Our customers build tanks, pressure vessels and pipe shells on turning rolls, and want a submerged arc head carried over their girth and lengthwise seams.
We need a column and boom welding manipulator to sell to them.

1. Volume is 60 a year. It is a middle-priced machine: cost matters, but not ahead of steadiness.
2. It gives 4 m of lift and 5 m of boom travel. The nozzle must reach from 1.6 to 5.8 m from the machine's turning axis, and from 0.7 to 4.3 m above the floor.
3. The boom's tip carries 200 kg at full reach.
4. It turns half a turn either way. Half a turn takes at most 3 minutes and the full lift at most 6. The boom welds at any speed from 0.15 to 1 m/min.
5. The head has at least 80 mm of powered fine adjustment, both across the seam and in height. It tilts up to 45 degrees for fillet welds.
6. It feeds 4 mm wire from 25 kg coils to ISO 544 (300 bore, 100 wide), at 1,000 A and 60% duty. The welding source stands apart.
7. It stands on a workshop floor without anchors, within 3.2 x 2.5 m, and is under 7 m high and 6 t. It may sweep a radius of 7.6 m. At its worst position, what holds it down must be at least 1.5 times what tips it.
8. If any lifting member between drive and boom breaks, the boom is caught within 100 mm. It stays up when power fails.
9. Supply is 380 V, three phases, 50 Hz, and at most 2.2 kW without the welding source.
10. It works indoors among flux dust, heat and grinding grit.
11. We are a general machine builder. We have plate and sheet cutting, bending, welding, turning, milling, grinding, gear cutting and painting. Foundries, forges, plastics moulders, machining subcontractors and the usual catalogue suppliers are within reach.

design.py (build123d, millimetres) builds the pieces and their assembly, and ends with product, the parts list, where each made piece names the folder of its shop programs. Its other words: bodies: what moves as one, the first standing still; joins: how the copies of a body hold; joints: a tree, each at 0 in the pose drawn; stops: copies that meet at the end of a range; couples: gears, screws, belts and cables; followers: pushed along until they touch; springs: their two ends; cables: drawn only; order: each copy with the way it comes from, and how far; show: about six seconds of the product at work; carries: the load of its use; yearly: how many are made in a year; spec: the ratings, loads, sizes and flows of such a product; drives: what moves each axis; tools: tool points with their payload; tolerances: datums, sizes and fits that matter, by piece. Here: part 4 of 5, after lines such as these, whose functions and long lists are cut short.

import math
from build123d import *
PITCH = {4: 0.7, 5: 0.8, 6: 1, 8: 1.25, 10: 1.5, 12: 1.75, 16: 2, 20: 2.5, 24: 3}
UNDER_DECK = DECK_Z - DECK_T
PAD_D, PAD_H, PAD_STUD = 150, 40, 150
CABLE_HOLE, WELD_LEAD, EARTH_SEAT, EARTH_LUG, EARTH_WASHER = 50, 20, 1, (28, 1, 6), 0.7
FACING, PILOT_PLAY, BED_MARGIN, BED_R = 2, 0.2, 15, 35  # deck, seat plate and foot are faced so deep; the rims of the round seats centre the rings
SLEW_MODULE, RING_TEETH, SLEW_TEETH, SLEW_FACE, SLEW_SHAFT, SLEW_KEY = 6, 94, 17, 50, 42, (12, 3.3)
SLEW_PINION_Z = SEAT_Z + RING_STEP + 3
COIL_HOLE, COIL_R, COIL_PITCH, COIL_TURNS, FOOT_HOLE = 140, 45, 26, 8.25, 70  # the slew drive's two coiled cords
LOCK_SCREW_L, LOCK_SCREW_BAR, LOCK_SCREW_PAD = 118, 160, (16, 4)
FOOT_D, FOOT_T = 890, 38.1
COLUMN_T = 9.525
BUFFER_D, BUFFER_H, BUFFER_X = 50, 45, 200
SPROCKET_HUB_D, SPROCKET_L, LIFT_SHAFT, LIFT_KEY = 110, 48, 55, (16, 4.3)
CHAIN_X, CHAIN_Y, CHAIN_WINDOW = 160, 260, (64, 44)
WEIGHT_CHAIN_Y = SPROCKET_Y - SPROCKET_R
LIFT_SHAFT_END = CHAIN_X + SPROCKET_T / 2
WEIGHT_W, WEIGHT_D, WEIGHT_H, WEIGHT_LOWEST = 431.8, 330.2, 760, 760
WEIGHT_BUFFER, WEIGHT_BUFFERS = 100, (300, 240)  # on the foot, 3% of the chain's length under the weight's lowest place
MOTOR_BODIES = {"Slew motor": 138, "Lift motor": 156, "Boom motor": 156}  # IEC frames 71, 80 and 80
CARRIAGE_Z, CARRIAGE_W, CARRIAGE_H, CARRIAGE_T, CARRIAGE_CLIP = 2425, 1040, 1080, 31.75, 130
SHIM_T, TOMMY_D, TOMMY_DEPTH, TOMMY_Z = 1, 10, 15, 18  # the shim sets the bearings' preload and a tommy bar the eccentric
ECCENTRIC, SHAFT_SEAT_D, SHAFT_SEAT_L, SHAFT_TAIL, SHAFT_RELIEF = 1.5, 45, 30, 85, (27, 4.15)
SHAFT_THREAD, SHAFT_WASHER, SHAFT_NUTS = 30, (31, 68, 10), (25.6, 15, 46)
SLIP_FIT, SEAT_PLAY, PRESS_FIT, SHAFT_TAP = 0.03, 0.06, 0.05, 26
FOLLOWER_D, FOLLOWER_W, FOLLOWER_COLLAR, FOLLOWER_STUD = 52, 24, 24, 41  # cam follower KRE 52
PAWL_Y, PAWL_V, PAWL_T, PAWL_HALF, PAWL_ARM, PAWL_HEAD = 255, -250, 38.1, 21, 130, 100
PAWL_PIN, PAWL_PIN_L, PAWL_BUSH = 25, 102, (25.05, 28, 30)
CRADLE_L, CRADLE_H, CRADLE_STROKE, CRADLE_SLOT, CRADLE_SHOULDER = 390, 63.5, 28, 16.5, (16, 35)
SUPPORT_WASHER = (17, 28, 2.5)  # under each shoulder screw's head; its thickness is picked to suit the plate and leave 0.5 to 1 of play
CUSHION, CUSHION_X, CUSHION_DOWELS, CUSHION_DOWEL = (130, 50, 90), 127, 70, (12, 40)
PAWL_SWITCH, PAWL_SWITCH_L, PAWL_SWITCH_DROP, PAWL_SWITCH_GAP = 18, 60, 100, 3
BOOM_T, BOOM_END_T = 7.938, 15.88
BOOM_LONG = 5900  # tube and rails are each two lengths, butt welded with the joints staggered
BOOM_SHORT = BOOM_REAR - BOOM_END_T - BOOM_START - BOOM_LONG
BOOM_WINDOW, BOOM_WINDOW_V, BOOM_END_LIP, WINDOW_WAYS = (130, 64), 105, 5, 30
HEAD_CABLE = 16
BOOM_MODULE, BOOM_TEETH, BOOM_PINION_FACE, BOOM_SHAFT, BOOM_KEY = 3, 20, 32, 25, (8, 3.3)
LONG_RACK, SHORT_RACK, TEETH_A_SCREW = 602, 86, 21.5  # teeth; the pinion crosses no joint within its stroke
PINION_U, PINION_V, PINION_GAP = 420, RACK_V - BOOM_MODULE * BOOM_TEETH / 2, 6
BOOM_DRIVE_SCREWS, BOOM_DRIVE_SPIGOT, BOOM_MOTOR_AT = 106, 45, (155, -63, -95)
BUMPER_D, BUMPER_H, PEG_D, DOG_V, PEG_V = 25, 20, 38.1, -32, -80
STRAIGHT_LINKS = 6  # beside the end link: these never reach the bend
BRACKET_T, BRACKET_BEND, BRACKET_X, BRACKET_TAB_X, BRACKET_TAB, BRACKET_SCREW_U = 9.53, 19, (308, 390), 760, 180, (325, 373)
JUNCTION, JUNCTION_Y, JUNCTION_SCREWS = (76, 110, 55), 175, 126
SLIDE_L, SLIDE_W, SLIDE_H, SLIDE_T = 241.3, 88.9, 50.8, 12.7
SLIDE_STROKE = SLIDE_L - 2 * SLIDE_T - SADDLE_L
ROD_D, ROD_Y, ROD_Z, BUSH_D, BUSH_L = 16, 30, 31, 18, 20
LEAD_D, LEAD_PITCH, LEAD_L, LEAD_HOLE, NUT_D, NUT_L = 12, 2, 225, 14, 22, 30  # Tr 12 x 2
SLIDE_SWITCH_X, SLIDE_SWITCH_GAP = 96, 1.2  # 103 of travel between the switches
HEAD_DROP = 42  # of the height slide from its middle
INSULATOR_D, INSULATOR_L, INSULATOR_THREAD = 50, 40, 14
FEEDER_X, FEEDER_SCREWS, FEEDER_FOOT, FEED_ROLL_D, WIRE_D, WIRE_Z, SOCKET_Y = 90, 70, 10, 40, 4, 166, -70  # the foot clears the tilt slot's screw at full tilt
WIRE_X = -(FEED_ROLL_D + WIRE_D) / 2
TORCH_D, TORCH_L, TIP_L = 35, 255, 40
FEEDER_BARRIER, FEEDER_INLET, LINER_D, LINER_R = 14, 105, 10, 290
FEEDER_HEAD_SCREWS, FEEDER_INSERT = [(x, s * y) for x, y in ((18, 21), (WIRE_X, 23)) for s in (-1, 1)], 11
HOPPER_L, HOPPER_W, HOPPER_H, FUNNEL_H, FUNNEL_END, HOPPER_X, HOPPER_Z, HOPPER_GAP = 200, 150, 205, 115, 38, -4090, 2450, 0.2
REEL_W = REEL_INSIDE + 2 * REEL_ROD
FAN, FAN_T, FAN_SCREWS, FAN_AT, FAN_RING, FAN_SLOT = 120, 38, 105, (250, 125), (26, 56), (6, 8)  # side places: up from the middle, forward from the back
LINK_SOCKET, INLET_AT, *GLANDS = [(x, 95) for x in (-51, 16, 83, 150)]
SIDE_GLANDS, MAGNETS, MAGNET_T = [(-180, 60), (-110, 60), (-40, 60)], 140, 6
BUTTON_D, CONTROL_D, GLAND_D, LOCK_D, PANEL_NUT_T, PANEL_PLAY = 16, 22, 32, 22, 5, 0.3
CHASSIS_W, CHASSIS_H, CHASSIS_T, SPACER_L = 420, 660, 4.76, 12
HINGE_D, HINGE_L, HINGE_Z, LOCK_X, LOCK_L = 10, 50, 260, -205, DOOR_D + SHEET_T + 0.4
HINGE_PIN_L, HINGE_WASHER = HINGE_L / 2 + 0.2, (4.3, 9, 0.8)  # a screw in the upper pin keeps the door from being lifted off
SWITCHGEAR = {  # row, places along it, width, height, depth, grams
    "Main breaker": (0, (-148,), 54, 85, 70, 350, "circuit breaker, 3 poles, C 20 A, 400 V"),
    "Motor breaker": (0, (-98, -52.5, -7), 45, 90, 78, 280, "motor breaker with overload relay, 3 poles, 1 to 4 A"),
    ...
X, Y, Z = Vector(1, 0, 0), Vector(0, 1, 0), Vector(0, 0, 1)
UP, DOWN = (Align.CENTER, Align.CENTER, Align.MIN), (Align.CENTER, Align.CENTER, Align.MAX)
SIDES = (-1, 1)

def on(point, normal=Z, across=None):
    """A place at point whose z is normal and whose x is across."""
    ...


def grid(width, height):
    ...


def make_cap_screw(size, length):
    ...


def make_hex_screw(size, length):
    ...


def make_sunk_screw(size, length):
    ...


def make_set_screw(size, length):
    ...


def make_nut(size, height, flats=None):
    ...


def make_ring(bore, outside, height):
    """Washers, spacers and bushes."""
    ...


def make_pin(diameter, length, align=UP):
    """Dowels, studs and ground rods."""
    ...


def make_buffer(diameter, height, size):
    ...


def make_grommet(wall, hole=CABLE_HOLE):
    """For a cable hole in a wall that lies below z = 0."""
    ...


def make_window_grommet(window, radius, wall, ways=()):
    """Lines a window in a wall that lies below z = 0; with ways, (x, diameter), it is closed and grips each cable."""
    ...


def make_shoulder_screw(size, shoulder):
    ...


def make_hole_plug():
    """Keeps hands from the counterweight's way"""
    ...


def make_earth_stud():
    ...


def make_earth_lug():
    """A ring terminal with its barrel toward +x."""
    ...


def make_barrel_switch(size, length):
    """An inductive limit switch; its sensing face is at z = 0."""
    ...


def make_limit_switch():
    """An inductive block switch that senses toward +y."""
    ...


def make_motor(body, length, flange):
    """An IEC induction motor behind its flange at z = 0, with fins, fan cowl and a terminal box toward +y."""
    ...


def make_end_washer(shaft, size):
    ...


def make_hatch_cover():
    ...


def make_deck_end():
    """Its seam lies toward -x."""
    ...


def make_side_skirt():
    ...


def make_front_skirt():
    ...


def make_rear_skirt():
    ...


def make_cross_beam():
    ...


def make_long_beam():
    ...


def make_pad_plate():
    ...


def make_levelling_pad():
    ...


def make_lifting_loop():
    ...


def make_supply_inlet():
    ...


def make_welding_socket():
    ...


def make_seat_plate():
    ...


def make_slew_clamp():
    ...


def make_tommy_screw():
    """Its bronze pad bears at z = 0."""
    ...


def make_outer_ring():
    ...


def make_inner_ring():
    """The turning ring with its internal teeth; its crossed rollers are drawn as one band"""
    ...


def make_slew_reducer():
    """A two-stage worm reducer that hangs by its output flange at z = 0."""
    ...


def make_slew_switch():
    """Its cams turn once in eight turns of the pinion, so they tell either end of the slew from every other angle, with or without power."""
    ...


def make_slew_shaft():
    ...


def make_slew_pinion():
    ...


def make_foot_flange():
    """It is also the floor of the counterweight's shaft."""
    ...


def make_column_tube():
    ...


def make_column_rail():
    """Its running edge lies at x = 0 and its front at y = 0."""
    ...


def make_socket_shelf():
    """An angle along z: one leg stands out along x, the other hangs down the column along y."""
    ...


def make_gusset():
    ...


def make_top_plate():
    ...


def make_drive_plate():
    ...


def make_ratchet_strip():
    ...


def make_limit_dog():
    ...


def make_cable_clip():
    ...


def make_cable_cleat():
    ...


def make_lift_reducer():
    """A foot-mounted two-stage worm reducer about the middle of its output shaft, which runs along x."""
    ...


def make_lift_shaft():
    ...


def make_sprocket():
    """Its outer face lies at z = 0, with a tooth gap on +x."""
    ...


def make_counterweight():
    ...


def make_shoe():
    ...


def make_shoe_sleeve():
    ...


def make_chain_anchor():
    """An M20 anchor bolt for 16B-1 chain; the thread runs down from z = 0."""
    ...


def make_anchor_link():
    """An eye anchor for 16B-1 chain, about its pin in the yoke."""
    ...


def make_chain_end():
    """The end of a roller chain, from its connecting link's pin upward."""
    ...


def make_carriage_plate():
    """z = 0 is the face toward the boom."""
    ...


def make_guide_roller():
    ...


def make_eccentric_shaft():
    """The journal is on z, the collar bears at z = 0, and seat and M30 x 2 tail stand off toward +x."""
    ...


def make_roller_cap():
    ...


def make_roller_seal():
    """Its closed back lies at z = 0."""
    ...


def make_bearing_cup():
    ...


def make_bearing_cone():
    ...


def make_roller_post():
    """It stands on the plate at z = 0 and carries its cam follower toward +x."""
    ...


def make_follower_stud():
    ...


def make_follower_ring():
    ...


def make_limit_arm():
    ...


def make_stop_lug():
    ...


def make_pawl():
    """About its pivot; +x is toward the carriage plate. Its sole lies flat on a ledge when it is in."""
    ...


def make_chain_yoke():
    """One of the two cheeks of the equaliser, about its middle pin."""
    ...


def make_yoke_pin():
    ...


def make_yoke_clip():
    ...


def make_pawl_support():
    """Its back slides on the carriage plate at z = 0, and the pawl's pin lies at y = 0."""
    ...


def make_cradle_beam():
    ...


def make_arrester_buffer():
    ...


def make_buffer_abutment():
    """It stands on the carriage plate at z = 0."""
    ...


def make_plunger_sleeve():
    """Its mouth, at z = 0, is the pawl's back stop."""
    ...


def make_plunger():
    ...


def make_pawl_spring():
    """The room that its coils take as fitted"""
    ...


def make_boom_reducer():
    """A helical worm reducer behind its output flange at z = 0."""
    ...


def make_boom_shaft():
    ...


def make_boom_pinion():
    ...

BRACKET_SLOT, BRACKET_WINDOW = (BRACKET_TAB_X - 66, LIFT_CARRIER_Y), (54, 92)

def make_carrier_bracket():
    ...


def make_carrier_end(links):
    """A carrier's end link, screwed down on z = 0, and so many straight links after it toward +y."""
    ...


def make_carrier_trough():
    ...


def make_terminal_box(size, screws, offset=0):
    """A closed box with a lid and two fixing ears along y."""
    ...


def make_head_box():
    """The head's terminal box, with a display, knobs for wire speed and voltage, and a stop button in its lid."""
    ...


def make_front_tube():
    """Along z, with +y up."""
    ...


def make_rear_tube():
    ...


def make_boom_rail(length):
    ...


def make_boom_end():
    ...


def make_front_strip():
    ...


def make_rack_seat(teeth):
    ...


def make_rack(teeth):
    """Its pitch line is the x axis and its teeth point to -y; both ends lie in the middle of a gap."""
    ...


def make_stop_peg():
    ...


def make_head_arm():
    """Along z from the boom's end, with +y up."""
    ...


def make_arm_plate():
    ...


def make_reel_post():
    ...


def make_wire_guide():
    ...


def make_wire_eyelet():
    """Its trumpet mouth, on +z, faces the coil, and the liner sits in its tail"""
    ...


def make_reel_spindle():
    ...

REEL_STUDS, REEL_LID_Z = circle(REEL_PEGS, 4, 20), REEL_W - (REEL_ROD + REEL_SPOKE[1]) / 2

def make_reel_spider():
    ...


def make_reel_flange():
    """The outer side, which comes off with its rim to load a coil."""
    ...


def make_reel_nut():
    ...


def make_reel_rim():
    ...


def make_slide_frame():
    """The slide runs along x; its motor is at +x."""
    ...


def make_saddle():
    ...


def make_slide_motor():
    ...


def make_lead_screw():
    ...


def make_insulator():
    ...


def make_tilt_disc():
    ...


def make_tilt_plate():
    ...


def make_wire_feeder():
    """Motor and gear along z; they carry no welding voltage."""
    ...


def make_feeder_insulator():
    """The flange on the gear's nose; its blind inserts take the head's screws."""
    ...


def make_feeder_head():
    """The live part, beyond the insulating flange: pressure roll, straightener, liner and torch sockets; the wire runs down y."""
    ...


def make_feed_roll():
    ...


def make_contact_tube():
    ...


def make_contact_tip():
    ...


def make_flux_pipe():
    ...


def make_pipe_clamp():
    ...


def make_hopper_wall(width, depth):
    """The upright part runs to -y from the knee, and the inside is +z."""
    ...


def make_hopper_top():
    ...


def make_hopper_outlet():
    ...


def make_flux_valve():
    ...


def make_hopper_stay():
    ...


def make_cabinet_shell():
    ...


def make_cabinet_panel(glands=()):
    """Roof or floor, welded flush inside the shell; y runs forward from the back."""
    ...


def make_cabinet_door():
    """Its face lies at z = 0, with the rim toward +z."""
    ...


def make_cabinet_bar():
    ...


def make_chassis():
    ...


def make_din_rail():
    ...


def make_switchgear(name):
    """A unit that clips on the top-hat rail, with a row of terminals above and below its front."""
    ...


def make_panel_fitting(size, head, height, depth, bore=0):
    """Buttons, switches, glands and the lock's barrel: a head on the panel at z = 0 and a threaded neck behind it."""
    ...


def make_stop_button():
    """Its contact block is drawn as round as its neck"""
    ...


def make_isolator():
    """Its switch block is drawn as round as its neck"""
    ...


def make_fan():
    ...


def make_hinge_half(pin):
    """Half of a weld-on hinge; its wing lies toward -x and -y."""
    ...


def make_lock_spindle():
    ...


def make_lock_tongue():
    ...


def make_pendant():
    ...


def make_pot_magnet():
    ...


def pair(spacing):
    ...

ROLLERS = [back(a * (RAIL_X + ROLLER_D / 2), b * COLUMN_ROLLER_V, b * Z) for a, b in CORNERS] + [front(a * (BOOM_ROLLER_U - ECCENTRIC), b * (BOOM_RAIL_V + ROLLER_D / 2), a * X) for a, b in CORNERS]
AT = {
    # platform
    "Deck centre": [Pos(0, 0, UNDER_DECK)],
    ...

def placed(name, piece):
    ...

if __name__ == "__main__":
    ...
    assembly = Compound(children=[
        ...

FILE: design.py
        *placed("Deck end", make_deck_end()),  # Deck end
        *placed("Side skirt", make_side_skirt()),  # Side skirt
        *placed("Front skirt", make_front_skirt()),  # Front skirt
        *placed("Rear skirt", make_rear_skirt()),  # Rear skirt
        *placed("Cross beam", make_cross_beam()),  # Cross beam
        *placed("Long beam", make_long_beam()),  # Long beam
        *placed("Pad plate", make_pad_plate()),  # Pad plate
        *placed("Levelling pad", make_levelling_pad()),  # Levelling pad
        *placed("Pad nut", make_nut(24, 21.5)),  # Pad nut
        *placed("Lifting loop", make_lifting_loop()),  # Lifting loop
        *placed("Hatch cover", make_hatch_cover()),  # Hatch cover
        *placed("Hatch screw", make_sunk_screw(6, 20)),  # Hatch screw
        *placed("Earth stud", make_earth_stud()),  # Earth stud
        *placed("Earth lug", make_earth_lug()),  # Earth lug
        *placed("Earth lock washer", make_ring(6.4, 11, EARTH_WASHER)),  # Earth lock washer
        *placed("Earth nut", make_nut(6, 5.2)),  # Earth nut
        *placed("Seat plate", make_seat_plate()),  # Seat plate
        *placed("Seat screw", make_cap_screw(16, 45)),  # Seat screw
        *placed("Seat dowel", make_pin(16, 40)),  # Seat dowel
        *placed("Outer ring", make_outer_ring()),  # Outer ring
        *placed("Inner ring", make_inner_ring()),  # Inner ring
        *placed("Outer ring screw", make_cap_screw(16, 80)),  # Outer ring screw
        *placed("Inner ring screw", make_cap_screw(16, 90)),  # Inner ring screw
        *placed("Slew clamp", make_slew_clamp()),  # Slew clamp
        *placed("Slew clamp screw", make_cap_screw(16, 150)),  # Slew clamp screw
        *placed("Tommy screw", make_tommy_screw()),  # Tommy screw
        *placed("Slew switch", make_slew_switch()),  # Slew switch
        *placed("Slew reducer", make_slew_reducer()),  # Slew reducer
        *placed("Slew motor", make_motor(MOTOR_BODIES["Slew motor"], 213, 160)),  # Slew motor
        *placed("Slew shaft", make_slew_shaft()),  # Slew shaft
        *placed("Slew drive screw", make_hex_screw(12, 30)),  # Slew drive screw
        *placed("Slew pinion", make_slew_pinion()),  # Slew pinion
        *placed("Slew pinion washer", make_end_washer(SLEW_SHAFT, 12)),  # Slew pinion washer
        *placed("Slew pinion screw", make_hex_screw(12, 25)),  # Slew pinion screw
        *placed("Foot flange", make_foot_flange()),  # Foot flange
        *placed("Column tube", make_column_tube()),  # Column tube
        *placed("Column rail", make_column_rail()),  # Column rail
        *placed("Gusset", make_gusset()),  # Gusset
        *placed("Top plate", make_top_plate()),  # Top plate
        *placed("Drive plate", make_drive_plate()),  # Drive plate
        *placed("Drive plate screw", make_cap_screw(10, 30)),  # Drive plate screw
        *placed("Weight buffer", make_buffer(WEIGHT_BUFFER, WEIGHT_BUFFER, 16)),  # Weight buffer
        *placed("Grommet", make_grommet(COLUMN_T)),  # Grommet
        *placed("Foot grommet", make_grommet(FOOT_T - FACING, FOOT_HOLE)),  # Foot grommet
        *placed("Socket shelf", make_socket_shelf()),  # Socket shelf
        *placed("Welding socket", make_welding_socket()),  # Welding socket
        *placed("Ratchet strip", make_ratchet_strip()),  # Ratchet strip
        *placed("Limit dog", make_limit_dog()),  # Limit dog
        *placed("Lift buffer", make_buffer(BUFFER_D, BUFFER_H, 10)),  # Lift buffer
        *placed("Hole plug", make_hole_plug()),  # Hole plug
        *placed("Cable clip", make_cable_clip()),  # Cable clip
        *placed("Clip screw", make_cap_screw(6, 10)),  # Clip screw
        *placed("Cable cleat", make_cable_cleat()),  # Cable cleat
        *placed("Cleat screw", make_cap_screw(6, 40)),  # Cleat screw
        *placed("Lift reducer", make_lift_reducer()),  # Lift reducer
        *placed("Lift motor", make_motor(MOTOR_BODIES["Lift motor"], 280, 200)),  # Lift motor
        *placed("Lift shaft", make_lift_shaft()),  # Lift shaft
        *placed("Lift drive screw", make_cap_screw(16, 40)),  # Lift drive screw
        *placed("Sprocket", make_sprocket()),  # Sprocket
        *placed("Sprocket washer", make_end_washer(LIFT_SHAFT, 16)),  # Sprocket washer
        *placed("Sprocket screw", make_hex_screw(16, 30)),  # Sprocket screw
        *placed("Counterweight", make_counterweight()),  # Counterweight
        *placed("Guide shoe", make_shoe()),  # Guide shoe
        *placed("Shoe sleeve", make_shoe_sleeve()),  # Shoe sleeve
        *placed("Shoe screw", make_cap_screw(8, 30)),  # Shoe screw
        *placed("Chain anchor", make_chain_anchor()),  # Chain anchor
        *placed("Anchor nut", make_nut(20, 18)),  # Anchor nut
        *placed("Anchor link", make_anchor_link()),  # Anchor link
        *placed("Lift chain", make_chain_end()),  # Lift chain
        *placed("Carriage plate", make_carriage_plate()),  # Carriage plate
        *placed("Eccentric shaft", make_eccentric_shaft()),  # Eccentric shaft
        *placed("Guide roller", make_guide_roller()),  # Guide roller
        *placed("Bearing cup", make_bearing_cup()),  # Bearing cup
        *placed("Bearing cone", make_bearing_cone()),  # Bearing cone
        *placed("Roller seal", make_roller_seal()),  # Roller seal
        *placed("Bearing shim", make_ring(17, 38, SHIM_T)),  # Bearing shim
        *placed("Roller cap", make_roller_cap()),  # Roller cap
        *placed("Roller cap screw", make_hex_screw(16, 35)),  # Roller cap screw
        *placed("Shaft washer", make_ring(*SHAFT_WASHER)),  # Shaft washer
        *placed("Shaft nut", make_nut(SHAFT_THREAD, SHAFT_NUTS[0], SHAFT_NUTS[2])),  # Shaft nut
        *placed("Shaft lock nut", make_nut(SHAFT_THREAD, SHAFT_NUTS[1], SHAFT_NUTS[2])),  # Shaft lock nut
        *placed("Roller post", make_roller_post()),  # Roller post
        *placed("Post screw", make_cap_screw(12, 55)),  # Post screw
        *placed("Follower stud", make_follower_stud()),  # Follower stud
        *placed("Follower ring", make_follower_ring()),  # Follower ring
        *placed("Follower nut", make_nut(20, 10)),  # Follower nut
        *placed("Limit arm", make_limit_arm()),  # Limit arm
        *placed("Limit arm screw", make_cap_screw(8, 45)),  # Limit arm screw
        *placed("Limit switch", make_limit_switch()),  # Limit switch
        *placed("Switch screw", make_cap_screw(5, 35)),  # Switch screw
        *placed("Stop lug", make_stop_lug()),  # Stop lug
        *placed("Lug screw", make_cap_screw(8, 40)),  # Lug screw
        *placed("Boom buffer", make_buffer(BUMPER_D, BUMPER_H, 6)),  # Boom buffer
        *placed("Pawl", make_pawl()),  # Pawl
        *placed("Pawl bush", make_ring(*PAWL_BUSH)),  # Pawl bush
        *placed("Chain yoke", make_chain_yoke()),  # Chain yoke
        *placed("Yoke pin", make_yoke_pin()),  # Yoke pin
        *placed("Yoke clip", make_yoke_clip()),  # Yoke clip
        *placed("Cradle beam", make_cradle_beam()),  # Cradle beam
        *placed("Buffer dowel", make_pin(*CUSHION_DOWEL)),  # Buffer dowel
        *placed("Arrester buffer", make_arrester_buffer()),  # Arrester buffer
        *placed("Buffer abutment", make_buffer_abutment()),  # Buffer abutment
        *placed("Abutment screw", make_cap_screw(16, 60)),  # Abutment screw
        *placed("Pawl switch", make_barrel_switch(PAWL_SWITCH, PAWL_SWITCH_L)),  # Pawl switch
        *placed("Pawl switch nut", make_nut(PAWL_SWITCH, PANEL_NUT_T, 24)),  # Pawl switch nut
        *placed("Pawl support", make_pawl_support()),  # Pawl support
        *placed("Support screw", make_shoulder_screw(12, CRADLE_SHOULDER)),  # Support screw
        *placed("Support washer", make_ring(*SUPPORT_WASHER)),  # Support washer
        *placed("Pawl pin", make_pin(PAWL_PIN - SLIP_FIT, PAWL_PIN_L)),  # Pawl pin
        *placed("Pin screw", make_set_screw(8, 16)),  # Pin screw
        *placed("Plunger sleeve", make_plunger_sleeve()),  # Plunger sleeve
        *placed("Plunger", make_plunger()),  # Plunger
        *placed("Pawl spring", make_pawl_spring()),  # Pawl spring
        *placed("Boom reducer", make_boom_reducer()),  # Boom reducer
        *placed("Boom motor", make_motor(MOTOR_BODIES["Boom motor"], 237, 160)),  # Boom motor
        *placed("Boom shaft", make_boom_shaft()),  # Boom shaft
        *placed("Boom drive screw", make_sunk_screw(10, 45)),  # Boom drive screw
        *placed("Boom pinion", make_boom_pinion()),  # Boom pinion
        *placed("Boom pinion washer", make_end_washer(BOOM_SHAFT, 8)),  # Boom pinion washer
        *placed("Boom pinion screw", make_hex_screw(8, 20)),  # Boom pinion screw
        *placed("Carrier bracket", make_carrier_bracket()),  # Carrier bracket
        *placed("Bracket screw", make_cap_screw(10, 25)),  # Bracket screw
        *placed("Junction box", make_terminal_box(JUNCTION, JUNCTION_SCREWS)),  # Junction box
        *placed("Bracket grommet", make_window_grommet(BRACKET_WINDOW, 8, BRACKET_T)),  # Bracket grommet
        *placed("Box screw", make_cap_screw(5, 12)),  # Box screw
        *placed("Carrier run", make_carrier_end(STRAIGHT_LINKS)),  # Carrier run
        *placed("Carrier end", make_carrier_end(0)),  # Carrier end
        *placed("Carrier screw", make_cap_screw(6, 12)),  # Carrier screw
        *placed("Front boom tube", make_front_tube()),  # Front boom tube
        *placed("Rear boom tube", make_rear_tube()),  # Rear boom tube
        *placed("Short boom rail", make_boom_rail(BOOM_SHORT)),  # Short boom rail
        *placed("Long boom rail", make_boom_rail(BOOM_LONG)),  # Long boom rail
        *placed("Boom end", make_boom_end()),  # Boom end
        *placed("Front strip", make_front_strip()),  # Front strip
        *placed("Long rack seat", make_rack_seat(LONG_RACK)),  # Long rack seat
        *placed("Short rack seat", make_rack_seat(SHORT_RACK)),  # Short rack seat
        *placed("Long rack", make_rack(LONG_RACK)),  # Long rack
        *placed("Short rack", make_rack(SHORT_RACK)),  # Short rack
        *placed("Rack screw", make_sunk_screw(8, 40)),  # Rack screw
        *placed("Stop peg", make_stop_peg()),  # Stop peg
        *placed("Boom grommet", make_grommet(BOOM_T)),  # Boom grommet
        *placed("Window grommet", make_window_grommet(BOOM_WINDOW, 8, BOOM_END_T, [(-WINDOW_WAYS, HEAD_CABLE), (0, WELD_LEAD), (WINDOW_WAYS, WELD_LEAD)])),  # Window grommet
        *placed("Carrier trough", make_carrier_trough()),  # Carrier trough
        *placed("Head arm", make_head_arm()),  # Head arm
        *placed("Arm plate", make_arm_plate()),  # Arm plate
        *placed("Reel post", make_reel_post()),  # Reel post
        *placed("Wire guide", make_wire_guide()),  # Wire guide
        *placed("Wire guide screw", make_cap_screw(8, 25)),  # Wire guide screw
        *placed("Wire eyelet", make_wire_eyelet()),  # Wire eyelet
        *placed("Head box", make_head_box()),  # Head box
        *placed("Reel spindle", make_reel_spindle()),  # Reel spindle
        *placed("Reel spider", make_reel_spider()),  # Reel spider
        *placed("Reel flange", make_reel_flange()),  # Reel flange
        *placed("Reel nut", make_reel_nut()),  # Reel nut
        *placed("Reel rim", make_reel_rim()),  # Reel rim
        *placed("Slide frame", make_slide_frame()),  # Slide frame
        *placed("Mount screw", make_sunk_screw(12, 25)),  # Mount screw
        *placed("Slide switch", make_barrel_switch(8, 30)),  # Slide switch
        *placed("Slide switch nut", make_nut(8, PANEL_NUT_T)),  # Slide switch nut
        *placed("Saddle", make_saddle()),  # Saddle
        *placed("Saddle bush", make_ring(ROD_D + 0.05, BUSH_D, BUSH_L)),  # Saddle bush
        *placed("Lead nut", make_ring(LEAD_D, NUT_D, NUT_L)),  # Lead nut
        *placed("Guide rod", make_pin(ROD_D, SLIDE_L)),  # Guide rod
        *placed("Rod screw", make_set_screw(5, 10)),  # Rod screw
        *placed("Nut screw", make_set_screw(8, 16)),  # Nut screw
        *placed("Slide motor", make_slide_motor()),  # Slide motor
        *placed("Lead screw", make_lead_screw()),  # Lead screw
        *placed("Slide motor screw", make_cap_screw(5, 16)),  # Slide motor screw
        *placed("Insulator stud", make_pin(12, 25, DOWN)),  # Insulator stud
        *placed("Insulator", make_insulator()),  # Insulator
        *placed("Tilt disc", make_tilt_disc()),  # Tilt disc
        *placed("Tilt plate", make_tilt_plate()),  # Tilt plate
        *placed("Tilt washer", make_ring(13, 24, 2.5)),  # Tilt washer
        *placed("Tilt screw", make_hex_screw(12, 25)),  # Tilt screw
        *placed("Tilt stop screw", make_hex_screw(8, 20)),  # Tilt stop screw
        *placed("Wire feeder", make_wire_feeder()),  # Wire feeder
        *placed("Feeder insulator", make_feeder_insulator()),  # Feeder insulator
        *placed("Feeder head", make_feeder_head()),  # Feeder head
        *placed("Feeder screw", make_cap_screw(5, 20)),  # Feeder screw
        *placed("Feed roll", make_feed_roll()),  # Feed roll
        *placed("Head screw", make_cap_screw(6, 16)),  # Head screw
        *placed("Stay screw", make_cap_screw(6, 12)),  # Stay screw
        *placed("Contact tube", make_contact_tube()),  # Contact tube
        *placed("Contact tip", make_contact_tip()),  # Contact tip
        *placed("Pipe clamp", make_pipe_clamp()),  # Pipe clamp
        *placed("Clamp screw", make_set_screw(8, 16)),  # Clamp screw
        *placed("Flux pipe", make_flux_pipe()),  # Flux pipe
        *placed("Hopper side", make_hopper_wall(HOPPER_L, HOPPER_W)),  # Hopper side
        *placed("Hopper end", make_hopper_wall(HOPPER_W, HOPPER_L)),  # Hopper end
        *placed("Hopper top", make_hopper_top()),  # Hopper top
        *placed("Hopper outlet", make_hopper_outlet()),  # Hopper outlet
        *placed("Hopper stay", make_hopper_stay()),  # Hopper stay
        *placed("Flux valve", make_flux_valve()),  # Flux valve
        *placed("Cabinet bar", make_cabinet_bar()),  # Cabinet bar
        *placed("Cabinet shell", make_cabinet_shell()),  # Cabinet shell
        *placed("Cabinet roof", make_cabinet_panel()),  # Cabinet roof
        *placed("Cabinet floor", make_cabinet_panel([LINK_SOCKET, *GLANDS])),  # Cabinet floor
        *placed("Cabinet door", make_cabinet_door()),  # Cabinet door
        *placed("Hinge pin half", make_hinge_half(pin=True)),  # Hinge pin half
        *placed("Hinge socket half", make_hinge_half(pin=False)),  # Hinge socket half
        *placed("Hinge washer", make_ring(*HINGE_WASHER)),  # Hinge washer
        *placed("Hinge screw", make_cap_screw(4, 8)),  # Hinge screw
        *placed("Lock barrel", make_panel_fitting(LOCK_D, 28, 4, LOCK_L, 12.1)),  # Lock barrel
        *placed("Lock spindle", make_lock_spindle()),  # Lock spindle
        *placed("Lock tongue", make_lock_tongue()),  # Lock tongue
        *placed("Lock screw", make_cap_screw(5, 10)),  # Lock screw
        *placed("Chassis spacer", make_ring(8.4, 16, SPACER_L)),  # Chassis spacer
        *placed("Chassis", make_chassis()),  # Chassis
        *placed("Cabinet screw", make_cap_screw(8, 30)),  # Cabinet screw
        *placed("Top-hat rail", make_din_rail()),  # Top-hat rail
        *placed("Rail screw", make_cap_screw(4, 6)),  # Rail screw
        *placed("Main breaker", make_switchgear("Main breaker")),  # Main breaker
        *placed("Motor breaker", make_switchgear("Motor breaker")),  # Motor breaker
        *placed("Transformer", make_switchgear("Transformer")),  # Transformer
        *placed("Power supply", make_switchgear("Power supply")),  # Power supply
        *placed("Contactor", make_switchgear("Contactor")),  # Contactor
        *placed("Safety relay", make_switchgear("Safety relay")),  # Safety relay
        *placed("Brake rectifier", make_switchgear("Brake rectifier")),  # Brake rectifier
        *placed("Fuse block", make_switchgear("Fuse block")),  # Fuse block
        *placed("Inverter", make_switchgear("Inverter")),  # Inverter
        *placed("Controller", make_switchgear("Controller")),  # Controller
        *placed("Motor driver", make_switchgear("Motor driver")),  # Motor driver
        *placed("Terminal strip", make_switchgear("Terminal strip")),  # Terminal strip
        *placed("Fan", make_fan()),  # Fan
        *placed("Fan screw", make_cap_screw(4, 12)),  # Fan screw
        *placed("Push button", make_panel_fitting(BUTTON_D, 20, 8, 32)),  # Push button
        *placed("Button nut", make_nut(BUTTON_D, PANEL_NUT_T, 19)),  # Button nut
        *placed("Stop button", make_stop_button()),  # Stop button
        *placed("Isolator", make_isolator()),  # Isolator
        *placed("Panel nut", make_nut(CONTROL_D, PANEL_NUT_T, 27)),  # Panel nut
        *placed("Cable gland", make_panel_fitting(GLAND_D, 40, 28, 12, 25)),  # Cable gland
        *placed("Link socket", make_panel_fitting(GLAND_D, 40, 22, 20)),  # Link socket
        *placed("Supply inlet", make_supply_inlet()),  # Supply inlet
        *placed("Inlet screw", make_cap_screw(5, 16)),  # Inlet screw
        *placed("Inlet nut", make_nut(5, 4.7, 8)),  # Inlet nut
        *placed("Gland nut", make_nut(GLAND_D, PANEL_NUT_T, 39)),  # Gland nut
        *placed("Pendant", make_pendant()),  # Pendant
        *placed("Pot magnet", make_pot_magnet()),  # Pot magnet
    ])


# ================================================================ product
def copies(*items):
    """Names of copies: "Gusset" gives all of them, ("Gusset", 1, 3) those numbers, "Gusset-2" that one."""
    names = []
    for item in items:
        if isinstance(item, tuple):
            names += [f"{item[0]}-{k}" for k in item[1:]]
        else:
            names += [f"{item}-{k + 1}" for k in range(len(AT[item]))] if item in AT else [item]
    return names


def place_of(copy):
    name, _, number = copy.rpartition("-")
    return AT[name][int(number) - 1]


def xyz(vector):
    return [round(v, 3) + 0.0 for v in Vector(vector)]


def point(place, *offset):
    return xyz((place * Pos(*offset)).position if offset else place.position)


def axis(place):
    return xyz(place.z_axis.direction)


def put(way, travel, *items):
    return [{"put": copies(*items), "from": xyz(way), "travel": travel}]


def fit(travel, *items, sense=1):
    """Steps that bring each copy in along its own axis."""
    ways = {}
    for copy in copies(*items):
        ways.setdefault(tuple(xyz(place_of(copy).z_axis.direction * sense)), []).append(copy)
    return [{"put": names, "from": list(way), "travel": travel} for way, names in ways.items()]


def singly(way, travel, *items):
    return [step for copy in copies(*items) for step in put(way, travel, copy)]


def group(name, first, *steps):
    return [{"group": name, "steps": [{"put": copies(*first)}] + [step for some in steps for step in some]}]


def pinned(*ends):
    return [{"put": copies(("Lift chain", *ends)), "in_place": "opened"}]


def roller_unit(k):
    """A guide roller is built on the press. While its shaft goes in, a sleeve through the roller's open side backs the inner cone."""
    outer = k + len(ROLLERS)
    return group(f"roller {k}", [("Guide roller", k)], fit(50, ("Bearing cup", k), ("Bearing cone", k)), fit(20, ("Roller seal", k)), fit(80, ("Eccentric shaft", k), sense=-1),
                 fit(50, ("Bearing cup", outer), ("Bearing cone", outer)), fit(20, ("Roller seal", outer)), fit(20, ("Bearing shim", k)), fit(30, ("Roller cap", k)), fit(50, ("Roller cap screw", k)))


def earthing(k):
    return [step for part in earth(k) for step in fit(20, part)]


def joined(kind, these, those):
    return [[a, b, kind] for a in copies(these) for b in copies(those)]


def paired(kind, these, those):
    these, those = copies(these), copies(those)
    return [[a, those[k * len(those) // len(these)], kind] for k, a in enumerate(these)]


def made(material, finish, *names, **more):
    return {name: {"folder": name.lower().replace(" ", "_"), "material": material, "finish": finish, **more} for name in names}


def bought(name, finish, grams, material="steel", threads=(), **more):
    return {"bought": name, "finish": finish, "material": material, "grams": grams, **({"threads": list(threads)} if threads else {}), **more}


def thread(size, place, length, male=False, pitch=None):
    """A thread that runs from place along its -z."""
    place = place if isinstance(place, Location) else Pos(*place)
    return {"male": male, "d": size, "pitch": pitch or PITCH[size], "from": point(place), "to": point(place, 0, 0, -length)}


S235, S355, DC01, C45, CRMO, WEAR = "mild steel S235", "structural steel S355", "steel DC01", "steel C45", "alloy steel 42CrMo4", "wear steel 450 HB"
BLUE, BLACK, PALE, DRIVE_GREY, BARE, BLACKENED = "#1672c4 paint", "#1b1a1c paint", "#b4b5a3 paint", "#5b6458 paint", "steel", "blackened steel"
ORIGIN = (0, 0, 0)
SLEW_UNIT = "two-stage worm gear motor 050/110, 1200:1, 0.25 kW, 380 V, 1370 rpm, 600 N m, with geared limit switch 8:1, 4 cams"
LIFT_UNIT = "two-stage worm gear motor 80/135, 1200:1, 0.55 kW, 380 V, 1420 rpm, 1400 N m, with 8 N m spring brake"
BOOM_UNIT = "helical worm gear motor 063, 220:1, 0.75 kW, 380 V, 1400 rpm, 150 N m"
SLIDE_UNIT = "lead screw gear motor 24 V 30 W, 100 rpm, Tr 12 x 2 x 225, 1 kN"
FEEDER_UNIT = "submerged arc wire feeder with straightener, gear motor 24 V 100 W, 32 rpm, wire 3 to 6, head and roll insulated from the motor"
RING_UNIT = "crossed roller slewing bearing 840 x 85, sealed, internal gear module 6, 94 teeth"
TAPER_UNIT = "taper roller bearing 30208, 40 x 80 x 19.75"
FOLLOWER_UNIT = "cam follower bearing KRE 52, eccentric, sealed"
REEL_UNIT = "wire reel for ISO 544 coils 300 x 100, with a detachable flange, on an insulating brake hub, 1.5 N m"
HINGE_UNIT, LOCK_UNIT = "weld-on hinge 10 x 50, pin tapped M4", "quarter-turn cabinet lock, 22 mm"
STANDARD = {  # screws on the ends of shafts, and all set screws, go in with thread locker
    "ISO4762 M4x6": ["Rail screw"], "ISO4762 M4x8": ["Hinge screw"], "ISO4762 M4x12": ["Fan screw"], "ISO4762 M5x10": ["Lock screw"], "ISO4762 M5x12": ["Box screw"],
    "ISO4762 M5x16": ["Inlet screw", "Slide motor screw"], "ISO4762 M5x35": ["Switch screw"], "ISO4762 M6x10": ["Clip screw"], "ISO4762 M6x12": ["Carrier screw", "Stay screw"],
    "ISO4762 M5x20": ["Feeder screw"], "ISO4762 M6x16": ["Head screw"], "ISO4762 M6x40": ["Cleat screw"], "ISO4762 M8x30": ["Shoe screw", "Cabinet screw"], "ISO4762 M8x40": ["Lug screw"],
    "ISO4762 M8x45": ["Limit arm screw"], "ISO4762 M10x25": ["Bracket screw"], "ISO4762 M10x30": ["Drive plate screw"], "ISO10642 M8x40": ["Rack screw"], "ISO10642 M10x45": ["Boom drive screw"],
    "ISO4762 M8x25": ["Wire guide screw"], "ISO4762 M12x55": ["Post screw"], "ISO4762 M16x40": ["Lift drive screw"], "ISO4762 M16x45": ["Seat screw"], "ISO4762 M16x60": ["Abutment screw"],
    "ISO4762 M16x80": ["Outer ring screw"], "ISO4762 M16x90": ["Inner ring screw"], "ISO4762 M16x150": ["Slew clamp screw"], "ISO10642 M6x20": ["Hatch screw"],
    "ISO4017 M8x20": ["Boom pinion screw", "Tilt stop screw"], "ISO4017 M12x25": ["Slew pinion screw", "Tilt screw"], "ISO4017 M12x30": ["Slew drive screw"],
    "ISO4017 M16x30": ["Sprocket screw"], "ISO4017 M16x35": ["Roller cap screw"], "ISO10642 M12x25": ["Mount screw"], "ISO4026 M8x16": ["Clamp screw", "Nut screw", "Pin screw"], "ISO4026 M5x10": ["Rod screw"],
    "ISO4032 M6": ["Earth nut"], "ISO4032 M20": ["Anchor nut"], "ISO4032 M24": ["Pad nut"], "ISO4035 M20x1.5": ["Follower nut"], "ISO4032 M5": ["Inlet nut"], "ISO7089 M12": ["Tilt washer"],
    "ISO2338 16x40": ["Seat dowel"], "ISO2338 12x40": ["Buffer dowel"], "ISO7089 M4": ["Hinge washer"], "ROD M12x25": ["Insulator stud"],
}
DARK_SCREWS = ["Seat screw", "Post screw", "Roller cap screw", "Follower nut", "Rack screw", "Lift drive screw", "Slide motor screw", "Wire guide screw"]

PIECES = {
    **made(S235, BLACK, "Deck centre", "Deck end", "Side skirt", "Front skirt", "Rear skirt", "Cross beam", "Long beam", "Pad plate", "Lifting loop", "Hatch cover", "Reel post", "Tilt plate"),
    **made(S235, BLUE, "Seat plate", "Foot flange", "Gusset", "Top plate", "Limit dog", "Cabinet bar", "Boom end", "Front strip", "Long rack seat", "Short rack seat", "Stop peg", "Head arm",
           "Arm plate", "Drive plate", "Socket shelf", "Slew clamp", "Carrier trough"),
    **made(S355, BLUE, "Column tube", "Ratchet strip", "Front boom tube", "Rear boom tube"),
    **made(WEAR, "#7a736e steel", "Column rail", "Short boom rail", "Long boom rail"),
    **made(S355, BLACK, "Carriage plate", threads=[thread(PAWL_SWITCH, (0, PAWL_V - PAWL_SWITCH_DROP, CARRIAGE_T), CARRIAGE_T, False, 1)]),
    **made(S355, BLACK, "Chain yoke", "Pawl support", "Cradle beam", "Buffer abutment", "Carrier bracket"),
    **made(CRMO, BLACK, "Pawl"),
    **made(S235, BLACKENED, "Limit arm", "Stop lug", "Roller cap", "Wire guide", "Saddle", "Tilt disc"),
    **made(S235, BLACKENED, "Slide frame", threads=[thread(8, (s * SLIDE_SWITCH_X, 0, SLIDE_T), SLIDE_T, False, 1) for s in SIDES]),
    **made(S235, "zinc steel", "Slew pinion washer", "Sprocket washer", "Boom pinion washer"),
    **made(S235, "dark grey paint", "Counterweight", threads=[thread(20, (s * CHAIN_X, WEIGHT_CHAIN_Y, WEIGHT_H), 60) for s in SIDES]),
    **made(S235, PALE, "Hopper outlet", "Hopper stay"),
    **made(DC01, PALE, "Hopper side", "Hopper end", "Hopper top", "Cabinet shell", "Cabinet roof", "Cabinet floor", "Cabinet door"),
    **made(C45, BLACKENED, "Guide roller", "Roller post"),
    **made(C45, "#3a3734 paint", "Long rack", "Short rack"),
    **made(CRMO, BLACKENED, "Slew pinion", "Boom pinion"),
    **made(CRMO, BLACKENED, "Eccentric shaft", threads=[thread(SHAFT_THREAD, on((ECCENTRIC, 0, -SHAFT_TAIL), -Z), SHAFT_TAIL - SHAFT_SEAT_L - SHAFT_RELIEF[1], True, 2)]),
    **made("galvanised steel DX51D", "zinc steel", "Chassis"),
    **made("acetal (POM)", "white plastic", "Guide shoe"),
    **made("phosphor bronze", "bronze", "Plunger sleeve"),
    **made("stainless steel 304", "stainless steel", "Plunger", "Flux pipe"),
    **made("aluminium 6061-T6", "black anodised aluminium", "Pipe clamp"),
    **made("spring steel", BARE, "Pawl spring"),
    **{name: {"bought": size, **({"finish": BLACKENED} if name in DARK_SCREWS else {})} for size, names in STANDARD.items() for name in names},
    **{name: bought(rating, "light grey plastic", grams, "PC-ABS V0") for name, (*_, grams, rating) in SWITCHGEAR.items()},
    "Levelling pad": bought("levelling foot M24 x 150, 150 across, 50 kN", BLACK, 4600, threads=[thread(24, (0, 0, PAD_STUD), PAD_STUD - PAD_H - 14, True)]),
    "Supply inlet": bought("panel inlet IEC 60309, 5 poles, 32 A, 400 V", "red plastic", 210, "PA6 V0"),
    "Welding socket": bought("welding cable panel socket EN 60974-12, 13 mm pin, 120 mm2, 600 A, insulated body and tail", "black plastic", 260, "brass", [thread(30, ORIGIN, 30, True, 1.5)]),
    "Earth stud": bought("copper-plated weld stud M6 x 10 with earthing collar", "copper", 3, S235, [thread(6, (0, 0, 10), 10 - EARTH_SEAT, True)]),
    "Earth lug": bought("ring terminal M6, 6 mm2", "tin", 2, "copper"),
    "Earth lock washer": bought("toothed lock washer DIN 6798 A 6.4", "zinc steel", 0.4, "spring steel"),
    "Grommet": bought("rubber grommet for a 50 mm hole, bore 42, 9.5 mm wall", "black rubber", 14, "rubber EPDM"),
    "Boom grommet": bought("rubber grommet for a 50 mm hole, bore 42, 8 mm wall", "black rubber", 13, "rubber EPDM"),
    "Foot grommet": bought("rubber sleeve grommet for a 70 mm hole, bore 62, 36 mm wall", "black rubber", 55, "rubber EPDM"),
    "Bracket grommet": bought("rubber edge trim for 9.5 mm plate, cut to length", "black rubber", 22, "rubber EPDM"),
    "Window grommet": bought("split cable entry 130 x 64 with strain relief, ways 16, 20 and 20", "black rubber", 190, "rubber EPDM"),
    "Hole plug": bought("rubber plug for a 70 mm hole", "black rubber", 22, "rubber EPDM"),
    "Bearing shim": bought("laminated shim 17 x 38 x 1, peeled to size", BARE, 7),
    "Pawl pin": bought("hard-chromed bar 25 f7, quenched and tempered, cut to length", "chrome", 390, CRMO),
    "Pawl bush": bought("wrapped composite bush 25 x 28 x 30, PTFE lined", "bronze", 28),
    "Yoke pin": bought("headed pin 20 x 47 with circlip groove, quenched and tempered", "zinc steel", 130, CRMO),
    "Yoke clip": bought("shaft circlip DIN 471 20 x 1.2, groove 19 x 1.3", BLACKENED, 1.3, "spring steel"),
    "Support screw": bought("shoulder screw ISO 7379, 16 x 35, M12", BLACKENED, 105, CRMO, [thread(12, (0, 0, -CRADLE_SHOULDER[1]), 18, True)]),
    "Support washer": bought("hardened washer ISO 7092 M16, 17 x 28 x 2.5", BLACKENED, 7.6),
    "Arrester buffer": bought("polyurethane block buffer 130 x 50 x 90, 90 Shore A, 2.15 kN/mm", "black rubber", 690, "TPU"),
    "Tommy screw": bought("tommy screw M20 x 118 with a bronze thrust pad", BLACKENED, 620, C45, [thread(20, (0, 0, LOCK_SCREW_L), LOCK_SCREW_L - LOCK_SCREW_PAD[1], True)]),
    "Wire eyelet": bought("ceramic wire eyelet with trumpet mouth, bore 6, socket for a 10 mm liner", "white plastic", 24, "alumina ceramic"),
    "Outer ring": bought(RING_UNIT, BLUE, 68000, CRMO),
    "Inner ring": bought(RING_UNIT, BARE, 96000, CRMO),
    "Pawl switch": bought("inductive safety switch M18 x 60, 5 mm range, closed while it sees the pawl, 24 V", "nickel", 70, "brass", [thread(PAWL_SWITCH, ORIGIN, PAWL_SWITCH_L, True, 1)]),
    "Pawl switch nut": bought("lock nut M18 x 1", "nickel", 8, "brass", [thread(PAWL_SWITCH, (0, 0, PANEL_NUT_T), PANEL_NUT_T, False, 1)]),
    "Slew switch": bought(SLEW_UNIT, "yellow plastic", 600, "PC V0"),
    "Slew reducer": bought(SLEW_UNIT, DRIVE_GREY, 42000, "cast iron"),
    "Slew motor": bought(SLEW_UNIT, DRIVE_GREY, 6000, "aluminium"),
    "Slew shaft": bought(SLEW_UNIT, BARE, 4000, C45, [thread(12, (0, 0, SLEW_PINION_Z - UNDER_DECK + SLEW_FACE - 0.5), 26)]),
    "Lift buffer": bought("rubber buffer 50 x 45, M10 stud", "black rubber", 150, "rubber NR", [thread(10, ORIGIN, 15, True)]),
    "Weight buffer": bought("rubber buffer 100 x 100, M16 stud", "black rubber", 1100, "rubber NR", [thread(16, ORIGIN, 24, True)]),
    "Boom buffer": bought("rubber buffer 25 x 20, M6 stud", "black rubber", 20, "rubber NR", [thread(6, ORIGIN, 9, True)]),
    "Cable clip": bought("P-clip 12 x 14, rubber lined", "zinc steel", 9),
    "Cable cleat": bought("six-way cable cleat with rubber inserts, 8 to 20", "black plastic", 70, "PA6"),
    "Lift reducer": bought(LIFT_UNIT, DRIVE_GREY, 92000, "cast iron"),
    "Lift motor": bought(LIFT_UNIT, "#474e47 paint", 13000, "aluminium"),
    "Lift shaft": bought(LIFT_UNIT, BARE, 8000, C45, [thread(16, on((0, 0, s * (LIFT_SHAFT_END - 0.5)), s * Z), 35) for s in SIDES]),
    "Sprocket": bought("sprocket 16B-1, 30 teeth, hardened, bore 55, keyway 16", "#8b8d88 paint", 7200, C45),

    "Shoe sleeve": bought("flanged compression limiter M8 x 16", "zinc steel", 5),
    "Chain anchor": bought("chain anchor bolt M20 x 90 for 16B-1 chain", BLACKENED, 430, CRMO, [thread(20, ORIGIN, 90, True)]),
    "Anchor link": bought("eye anchor for 16B-1 chain, eye 20, 60 kN", BLACKENED, 400, CRMO),
    "Lift chain": bought("roller chain ISO 606 16B-1, 60 kN, 231 pitches: one end of it, with its connecting link", BLACKENED, 520, CRMO),
    "Roller seal": bought("shaft seal DIN 3760 A 50 x 80 x 7", "black rubber", 35, "rubber NBR"),
    "Bearing cup": bought(TAPER_UNIT, "ground steel", 139, "bearing steel 100Cr6"),
    "Bearing cone": bought(TAPER_UNIT, "ground steel", 281, "bearing steel 100Cr6"),
    "Shaft washer": bought("heavy washer DIN 6340 M30, hardened", BLACKENED, 225, C45),
    **{name: bought(title, BLACKENED, grams, threads=[thread(SHAFT_THREAD, (0, 0, height), height, False, 2)])
       for name, title, grams, height in (("Shaft nut", "hexagon nut ISO 8673 M30 x 2, class 10", 225, SHAFT_NUTS[0]), ("Shaft lock nut", "thin nut ISO 8675 M30 x 2", 130, SHAFT_NUTS[1]))},
    "Follower stud": bought(FOLLOWER_UNIT, BLACKENED, 240, "bearing steel 100Cr6", [thread(20, (0, 0, -20), FOLLOWER_STUD - 20, True, 1.5)]),
    "Follower ring": bought(FOLLOWER_UNIT, BLACKENED, 230, "bearing steel 100Cr6"),
    "Limit switch": bought("inductive limit switch 60 x 40 x 26, 8 mm range, normally closed, 24 V", "aluminium", 130, "aluminium"),
    "Boom reducer": bought(BOOM_UNIT, DRIVE_GREY, 9000, "aluminium", [thread(10, (x, y, 0), 18) for x, y in grid(BOOM_DRIVE_SCREWS, BOOM_DRIVE_SCREWS)]),
    "Boom motor": bought(BOOM_UNIT, DRIVE_GREY, 9500, "aluminium"),
    "Boom shaft": bought(BOOM_UNIT, BARE, 1400, C45, [thread(8, (0, 0, CARRIAGE_T + PINION_GAP + BOOM_PINION_FACE - 0.5), 17.5)]),
    "Junction box": bought("terminal box 110 x 76 x 55, 12 ways, IP65", "dark grey plastic", 260, "PC V0"),
    "Head box": bought("welding head control box 230 x 80 x 60, 24 V, IP65, with display, two knobs and emergency stop", "#b9d6e4 paint", 1100, "aluminium"),
    "Carrier run": bought("gliding cable carrier 100 x 44, end link and six links", "black plastic", 740, "PA6-GF30"),
    "Carrier end": bought("gliding cable carrier 100 x 44, end link", "black plastic", 100, "PA6-GF30"),
    "Reel spindle": bought(REEL_UNIT, "black plastic", 900, threads=[thread(16, ORIGIN, 30, True)]),
    "Reel spider": bought(REEL_UNIT, BLACK, 2600, threads=[thread(8, (x, y, REEL_W + 8), REEL_W + 8 - REEL_LID_Z, True) for x, y in REEL_STUDS]),
    "Reel flange": bought(REEL_UNIT, BLACK, 700),
    "Reel nut": bought(REEL_UNIT, "zinc steel", 18, threads=[thread(8, (0, 0, 10), 10)]),
    "Reel rim": bought(REEL_UNIT, "#d2d2c8 paint", 700),
    "Slide switch": bought("inductive limit switch M8 x 30, 2 mm range, normally closed, 24 V", "nickel", 15, "brass", [thread(8, ORIGIN, 30, True, 1)]),
    "Slide switch nut": bought("lock nut M8 x 1", "nickel", 3, "brass", [thread(8, (0, 0, PANEL_NUT_T), PANEL_NUT_T, False, 1)]),
    "Saddle bush": bought("wrapped composite bush 16 x 18 x 20", "bronze", 8),
    "Lead nut": bought("lead screw nut Tr 12 x 2, 22 x 30", "bronze", 70, "phosphor bronze", [thread(LEAD_D, (0, 0, NUT_L), NUT_L, False, LEAD_PITCH)]),
    "Guide rod": bought("hardened and ground shaft 16 h6, cut to length", "ground steel", 340, "hardened shaft steel"),
    "Slide motor": bought(SLIDE_UNIT, BLACK, 420),
    "Lead screw": bought(SLIDE_UNIT, BARE, 170, C45, [thread(LEAD_D, ORIGIN, LEAD_L, True, LEAD_PITCH)]),
    "Insulator": bought("resin insulator 50 x 40, M12 inserts", "#2a2320 plastic", 150, "bakelite", [thread(12, p, INSULATOR_THREAD) for p in (on(ORIGIN, -Z), (0, 0, INSULATOR_L))]),
    "Wire feeder": bought(FEEDER_UNIT, "#8f9493 paint", 4000, "aluminium"),
    "Feeder insulator": bought(FEEDER_UNIT, "#2a2320 plastic", 130, "phenolic laminate", [thread(5, (x, y, FEEDER_BARRIER), FEEDER_INSERT) for x, y in FEEDER_HEAD_SCREWS]),
    "Feeder head": bought(FEEDER_UNIT, "#8f9493 paint", 1150, "aluminium", [thread(20, on((WIRE_X, SOCKET_Y, WIRE_Z), -Y), 22, False, 1.5)]),
    "Feed roll": bought(FEEDER_UNIT, BARE, 240),
    "Contact tube": bought("contact tube 35 x 255, 1500 A, insulated", "black plastic", 2000, "copper", [thread(20, (0, 0, 20), 20, True, 1.5), thread(12, on((0, 0, -TORCH_L), -Z), 14)]),
    "Contact tip": bought("contact tip M12 for 4 mm wire", "copper", 85, "copper", [thread(12, (0, 0, 12), 12, True)]),
    "Flux valve": bought("flux valve M20 x 1.5 with hose tail 19", "nickel", 130, "brass", [thread(20, (0, 0, 14), 14, True, 1.5)]),
    "Hinge pin half": bought(HINGE_UNIT, PALE, 22, S235, [thread(4, on((0, 0, -HINGE_PIN_L), -Z), 10)]),
    "Hinge socket half": bought(HINGE_UNIT, PALE, 16, S235),
    "Lock barrel": bought(LOCK_UNIT, "chrome", 40, "zinc", [thread(LOCK_D, ORIGIN, LOCK_L, True, 1.5)]),
    "Lock spindle": bought(LOCK_UNIT, "chrome", 25, "zinc", [thread(5, on((0, 0, -LOCK_L - 3), -Z), 12)]),
    "Lock tongue": bought(LOCK_UNIT, "zinc steel", 18),
    "Chassis spacer": bought("spacer sleeve 8.4 x 16 x 12", "zinc steel", 14),
    "Top-hat rail": bought("top-hat rail EN 60715, 35 x 7.5, cut to length", "zinc steel", 130),
    "Fan": bought("fan 120 x 38, 230 V 20 W", "black plastic", 550, "aluminium", [thread(4, on(p, -Z), 14) for p in grid(FAN_SCREWS, FAN_SCREWS)]),
    "Push button": bought("lit push button 16 mm, 24 V", "dark grey plastic", 14, "PC V0", [thread(BUTTON_D, ORIGIN, 14, True, 1)]),
    "Button nut": bought("panel nut M16 x 1", "nickel", 4, "brass", [thread(BUTTON_D, (0, 0, PANEL_NUT_T), PANEL_NUT_T, False, 1)]),
    "Stop button": bought("emergency stop button 22 mm, 2 NC, twist release", "red plastic", 60, "PC V0", [thread(CONTROL_D, ORIGIN, 16, True, 1.5)]),
    "Isolator": bought("isolator switch 22 mm, 3 poles, 32 A, lockable", "red plastic", 160, "PC V0", [thread(CONTROL_D, ORIGIN, 16, True, 1.5)]),
    "Panel nut": bought("panel nut M22 x 1.5", "nickel", 9, "brass", [thread(CONTROL_D, (0, 0, PANEL_NUT_T), PANEL_NUT_T, False, 1.5)]),
    "Cable gland": bought("cable gland M32 x 1.5 with a multiple insert", "black plastic", 35, "PA6 V0", [thread(GLAND_D, ORIGIN, 12, True, 1.5)]),
    "Link socket": bought("round panel socket M32, 14 poles, 24 V, for turning rolls and welding source", "black plastic", 60, "PA6 V0", [thread(GLAND_D, ORIGIN, 12, True, 1.5)]),
    "Gland nut": bought("lock nut M32 x 1.5", "black plastic", 6, "PA6 V0", [thread(GLAND_D, (0, 0, PANEL_NUT_T), PANEL_NUT_T, False, 1.5)]),
    "Pendant": bought("control pendant, 12 buttons, two speed knobs, display and emergency stop, 24 V, RS-485", "yellow plastic", 800, "PC-ABS V0", [thread(6, on((x, y, 0), -Z), 12) for x, y in pair(MAGNETS)]),
    "Pot magnet": bought("rubber-coated pot magnet 43 x 6, M6 stud, 100 N", "black rubber", 32, threads=[thread(6, (0, 0, MAGNET_T + 10), 10, True)]),
}

FIRST_FOUR, LAST_FOUR = (1, 2, 3, 4), (5, 6, 7, 8)
GUIDES = range(1, len(ROLLERS) + 1)
earth = lambda k: [(name, k) for name in ("Earth stud", "Earth lug", "Earth lock washer", "Earth nut")]
BODIES = {
    "platform": copies("Deck centre"),
    "slew pinion": copies("Slew shaft", "Slew pinion", "Slew pinion washer", "Slew pinion screw"),
    **{f"slew clamp {k}": copies(("Tommy screw", k)) for k in (1, 2)},
    "column": copies("Inner ring", "Inner ring screw", "Foot flange", "Column tube", "Column rail", "Gusset", "Top plate", "Drive plate", "Drive plate screw", "Ratchet strip", ("Limit dog", 1, 2),
                     "Lift buffer", "Weight buffer", "Hole plug", "Grommet", "Foot grommet", "Socket shelf", "Welding socket", *earth(2), "Cable clip", "Clip screw", "Cable cleat", "Cleat screw",
                     "Lift reducer", "Lift motor", "Lift drive screw", "Carrier run-1", ("Carrier screw", 1, 2), "Cabinet bar", "Cabinet shell", "Cabinet roof",
                     "Supply inlet", "Inlet screw", "Inlet nut", "Hinge washer", "Hinge screw",
                     "Cabinet floor", "Hinge pin half", "Chassis spacer", "Chassis", "Cabinet screw", "Top-hat rail", "Rail screw", *SWITCHGEAR, "Fan", "Fan screw", "Push button", "Button nut",
                     "Stop button", "Isolator", ("Panel nut", 1, 2), "Cable gland", "Link socket", "Gland nut", "Pendant", "Pot magnet"),
    "door": copies("Cabinet door", "Hinge socket half", "Lock barrel", "Panel nut-3", *earth(3)),
    "lock": copies("Lock spindle", "Lock tongue", "Lock screw"),
    "sprockets": copies("Lift shaft", "Sprocket", "Sprocket washer", "Sprocket screw"),
    "counterweight": copies("Counterweight", "Guide shoe", "Shoe sleeve", "Shoe screw", "Chain anchor", "Anchor nut", ("Lift chain", 1, 2)),
    "carriage": copies("Carriage plate", "Eccentric shaft", "Bearing cone", "Bearing shim", "Roller cap", "Roller cap screw", "Shaft washer", "Shaft nut", "Roller post", "Post screw", "Follower stud",
                       "Follower nut", "Limit arm", "Limit arm screw", "Limit switch", "Switch screw", "Stop lug", "Lug screw", "Boom buffer", "Shaft lock nut", "Bracket grommet",
                       "Buffer abutment", "Abutment screw", "Pawl switch", "Pawl switch nut",
                       "Plunger sleeve", "Pawl spring", "Boom reducer", "Boom motor", "Boom drive screw", "Carrier bracket", "Bracket screw", "Junction box", ("Box screw", 1, 2),
                       ("Carrier run", 2, 3), ("Carrier screw", 3, 4, 5, 6)),
    **{f"roller {k}": copies(("Guide roller", k), ("Bearing cup", k, k + len(ROLLERS)), ("Roller seal", k, k + len(ROLLERS))) for k in GUIDES},
    **{f"back roller {k}": copies(("Follower ring", k)) for k in GUIDES},
    "cradle": copies("Cradle beam", "Pawl support", "Support screw", "Support washer", "Pawl pin", "Pin screw", "Buffer dowel", "Arrester buffer"),
    "pawl": copies("Pawl", "Pawl bush"),
    "yoke": copies("Chain yoke", "Yoke pin", "Yoke clip"),
    **{f"anchor link {k}": copies(("Anchor link", k), ("Lift chain", k + 2)) for k in (1, 2)},
    "plunger": copies("Plunger"),
    "boom pinion": copies("Boom shaft", "Boom pinion", "Boom pinion washer", "Boom pinion screw"),
    "boom": copies("Front boom tube", "Rear boom tube", "Short boom rail", "Long boom rail", "Boom end", "Front strip", "Long rack seat", "Short rack seat", "Long rack", "Short rack",
                   "Rack screw", "Stop peg", "Limit dog-3", "Carrier end", ("Carrier screw", 7, 8), "Head arm", "Arm plate", "Reel post", "Wire guide", "Wire guide screw", "Wire eyelet", "Boom grommet",
                   "Window grommet", "Carrier trough",
                   "Head box", ("Box screw", 3, 4), "Reel spindle", "Slide frame-1", ("Mount screw", *FIRST_FOUR), ("Slide switch", 1, 2), ("Slide switch nut", 1, 2), ("Guide rod", 1, 2), ("Rod screw", 1, 2),
                   "Slide motor-1", ("Slide motor screw", *FIRST_FOUR)),
    "reel": copies("Reel spider", "Reel flange", "Reel nut", "Reel rim"),
    "cross screw": copies("Lead screw-1"),
    "cross saddle": copies("Saddle-1", ("Saddle bush", *FIRST_FOUR), "Lead nut-1", "Nut screw-1", "Slide frame-2", ("Mount screw", *LAST_FOUR), ("Slide switch", 3, 4), ("Slide switch nut", 3, 4), ("Guide rod", 3, 4),
                           ("Rod screw", 3, 4), "Slide motor-2", ("Slide motor screw", *LAST_FOUR)),
    "height screw": copies("Lead screw-2"),
    "height saddle": copies("Saddle-2", ("Saddle bush", *LAST_FOUR), "Lead nut-2", "Nut screw-2", "Insulator stud", "Insulator", "Tilt disc", ("Mount screw", 9, 10, 11, 12), "Tilt washer", "Tilt screw",
                            "Tilt stop screw"),
    "head": copies("Tilt plate", "Wire feeder", "Feeder insulator", "Feeder head", "Feeder screw", "Head screw", "Stay screw", "Contact tube", "Contact tip", "Pipe clamp", "Clamp screw", "Flux pipe", "Hopper side", "Hopper end", "Hopper top",
                   "Hopper outlet", "Hopper stay", "Flux valve"),
    "feed roll": copies("Feed roll"),
}

JOINS = [  # welds are MIG fillets and bevelled butts, and TIG corner seams on hopper and cabinet
    *joined("weld", "Deck end", "Deck centre"), *joined("weld", "Cross beam", "Deck centre"), *joined("weld", "Long beam", "Deck centre"), *joined("weld", "Long beam", "Cross beam"),
    *paired("weld", "Side skirt", "Deck end"), *paired("weld", "Side skirt", "Cross beam"), *paired("weld", ("Side skirt", 1, 2), ("Side skirt", 3, 4)),
    *joined("weld", "Front skirt", "Deck end-1"), *joined("weld", "Rear skirt", "Deck end-2"), *paired("weld", "Pad plate", "Side skirt"),
    *joined("weld", ("Pad plate", 1, 2), "Front skirt"), *joined("weld", ("Pad plate", 3, 4), "Rear skirt"), *paired("weld", "Lifting loop", "Deck end"),
    *joined("weld", "Side skirt", "Deck centre"), *joined("weld", ("Side skirt", 1, 2), "Front skirt"), *joined("weld", ("Side skirt", 3, 4), "Rear skirt"),
    *joined("press", "Seat dowel", "Deck centre"), *joined("press", "Hole plug", "Column tube"), *joined("glue", "Wire eyelet", "Wire guide"),
    *[[f"Earth stud-{k}", f"{sheet}-1", "weld"] for k, sheet in enumerate(("Cross beam", "Cabinet floor", "Cabinet door"), 1)],
    *[join for piece in ("Foot flange", "Column rail", "Gusset", "Top plate", "Ratchet strip", ("Limit dog", 1, 2), "Cabinet bar", "Socket shelf") for join in joined("weld", piece, "Column tube")],
    *joined("weld", "Gusset", "Foot flange"), *joined("weld", "Column rail", "Foot flange"), *joined("weld", "Column rail", "Top plate"), *paired("weld", "Short boom rail", "Long boom rail"),
    *[[f"Bearing cup-{k + n}", f"Guide roller-{k}", "press"] for k in GUIDES for n in (0, len(ROLLERS))],
    *[[f"Bearing cone-{k + n}", f"Eccentric shaft-{k}", "press"] for k in GUIDES for n in (0, len(ROLLERS))],
    *[[f"Roller seal-{k + n}", f"Guide roller-{k}", "press"] for k in GUIDES for n in (0, len(ROLLERS))],
    *joined("weld", "Pawl support", "Cradle beam"), *joined("press", "Buffer dowel", "Cradle beam"), *paired("press", "Buffer dowel", "Arrester buffer"), *joined("press", "Pawl bush", "Pawl"),
    *joined("press", "Plunger sleeve", "Carriage plate"), *paired("snap", "Yoke clip", "Yoke pin"),
    *paired("linked", ("Lift chain", 1, 2), "Chain anchor"), *paired("linked", ("Lift chain", 3, 4), "Anchor link"),
    *[join for piece in ("Rear boom tube", "Short boom rail", "Long boom rail", "Boom end-1", "Front strip", "Long rack seat", "Limit dog-3", "Carrier trough") for join in joined("weld", piece, "Front boom tube")],
    *[join for piece in ("Long boom rail", "Boom end-2", "Long rack seat", "Short rack seat", "Stop peg", "Carrier trough") for join in joined("weld", piece, "Rear boom tube")],
    *joined("weld", "Head arm", "Boom end-1"), *joined("weld", "Arm plate", "Head arm"), *joined("weld", "Reel post", "Head arm"),
    *paired("press", "Saddle bush", "Saddle"),
    *joined("weld", "Hopper end", "Hopper side"), *joined("weld", "Hopper top", "Hopper side"), *joined("weld", "Hopper top", "Hopper end"),
    *joined("weld", "Hopper outlet", "Hopper end"), *joined("weld", "Hopper stay", "Hopper side-2"),
    *joined("weld", "Cabinet roof", "Cabinet shell"), *joined("weld", "Cabinet floor", "Cabinet shell"), *joined("weld", "Hinge pin half", "Cabinet shell"),
    *joined("weld", "Hinge socket half", "Cabinet door"), *joined("magnet", "Pot magnet", "Cabinet shell"),
    *[join for name, (row, *_) in SWITCHGEAR.items() for join in joined("snap", name, ("Top-hat rail", row + 1))],
]


def hinge(name, parent, child, place, **more):
    return {"name": name, "type": "hinge", "on": parent, "moves": child, "at": point(place), "axis": axis(place), **more}


def slide(name, parent, child, place, travel, **more):
    return {"name": name, "type": "slide", "on": parent, "moves": child, "at": point(place), "axis": axis(place), "range": list(travel), **more}


CROSS_RANGE, HEIGHT_RANGE = (-SLIDE_STROKE / 2, SLIDE_STROKE / 2), (HEAD_DROP - SLIDE_STROKE / 2, HEAD_DROP + SLIDE_STROKE / 2)
UNCLAMPED = {"slew clamp 1": 360, "slew clamp 2": 360}
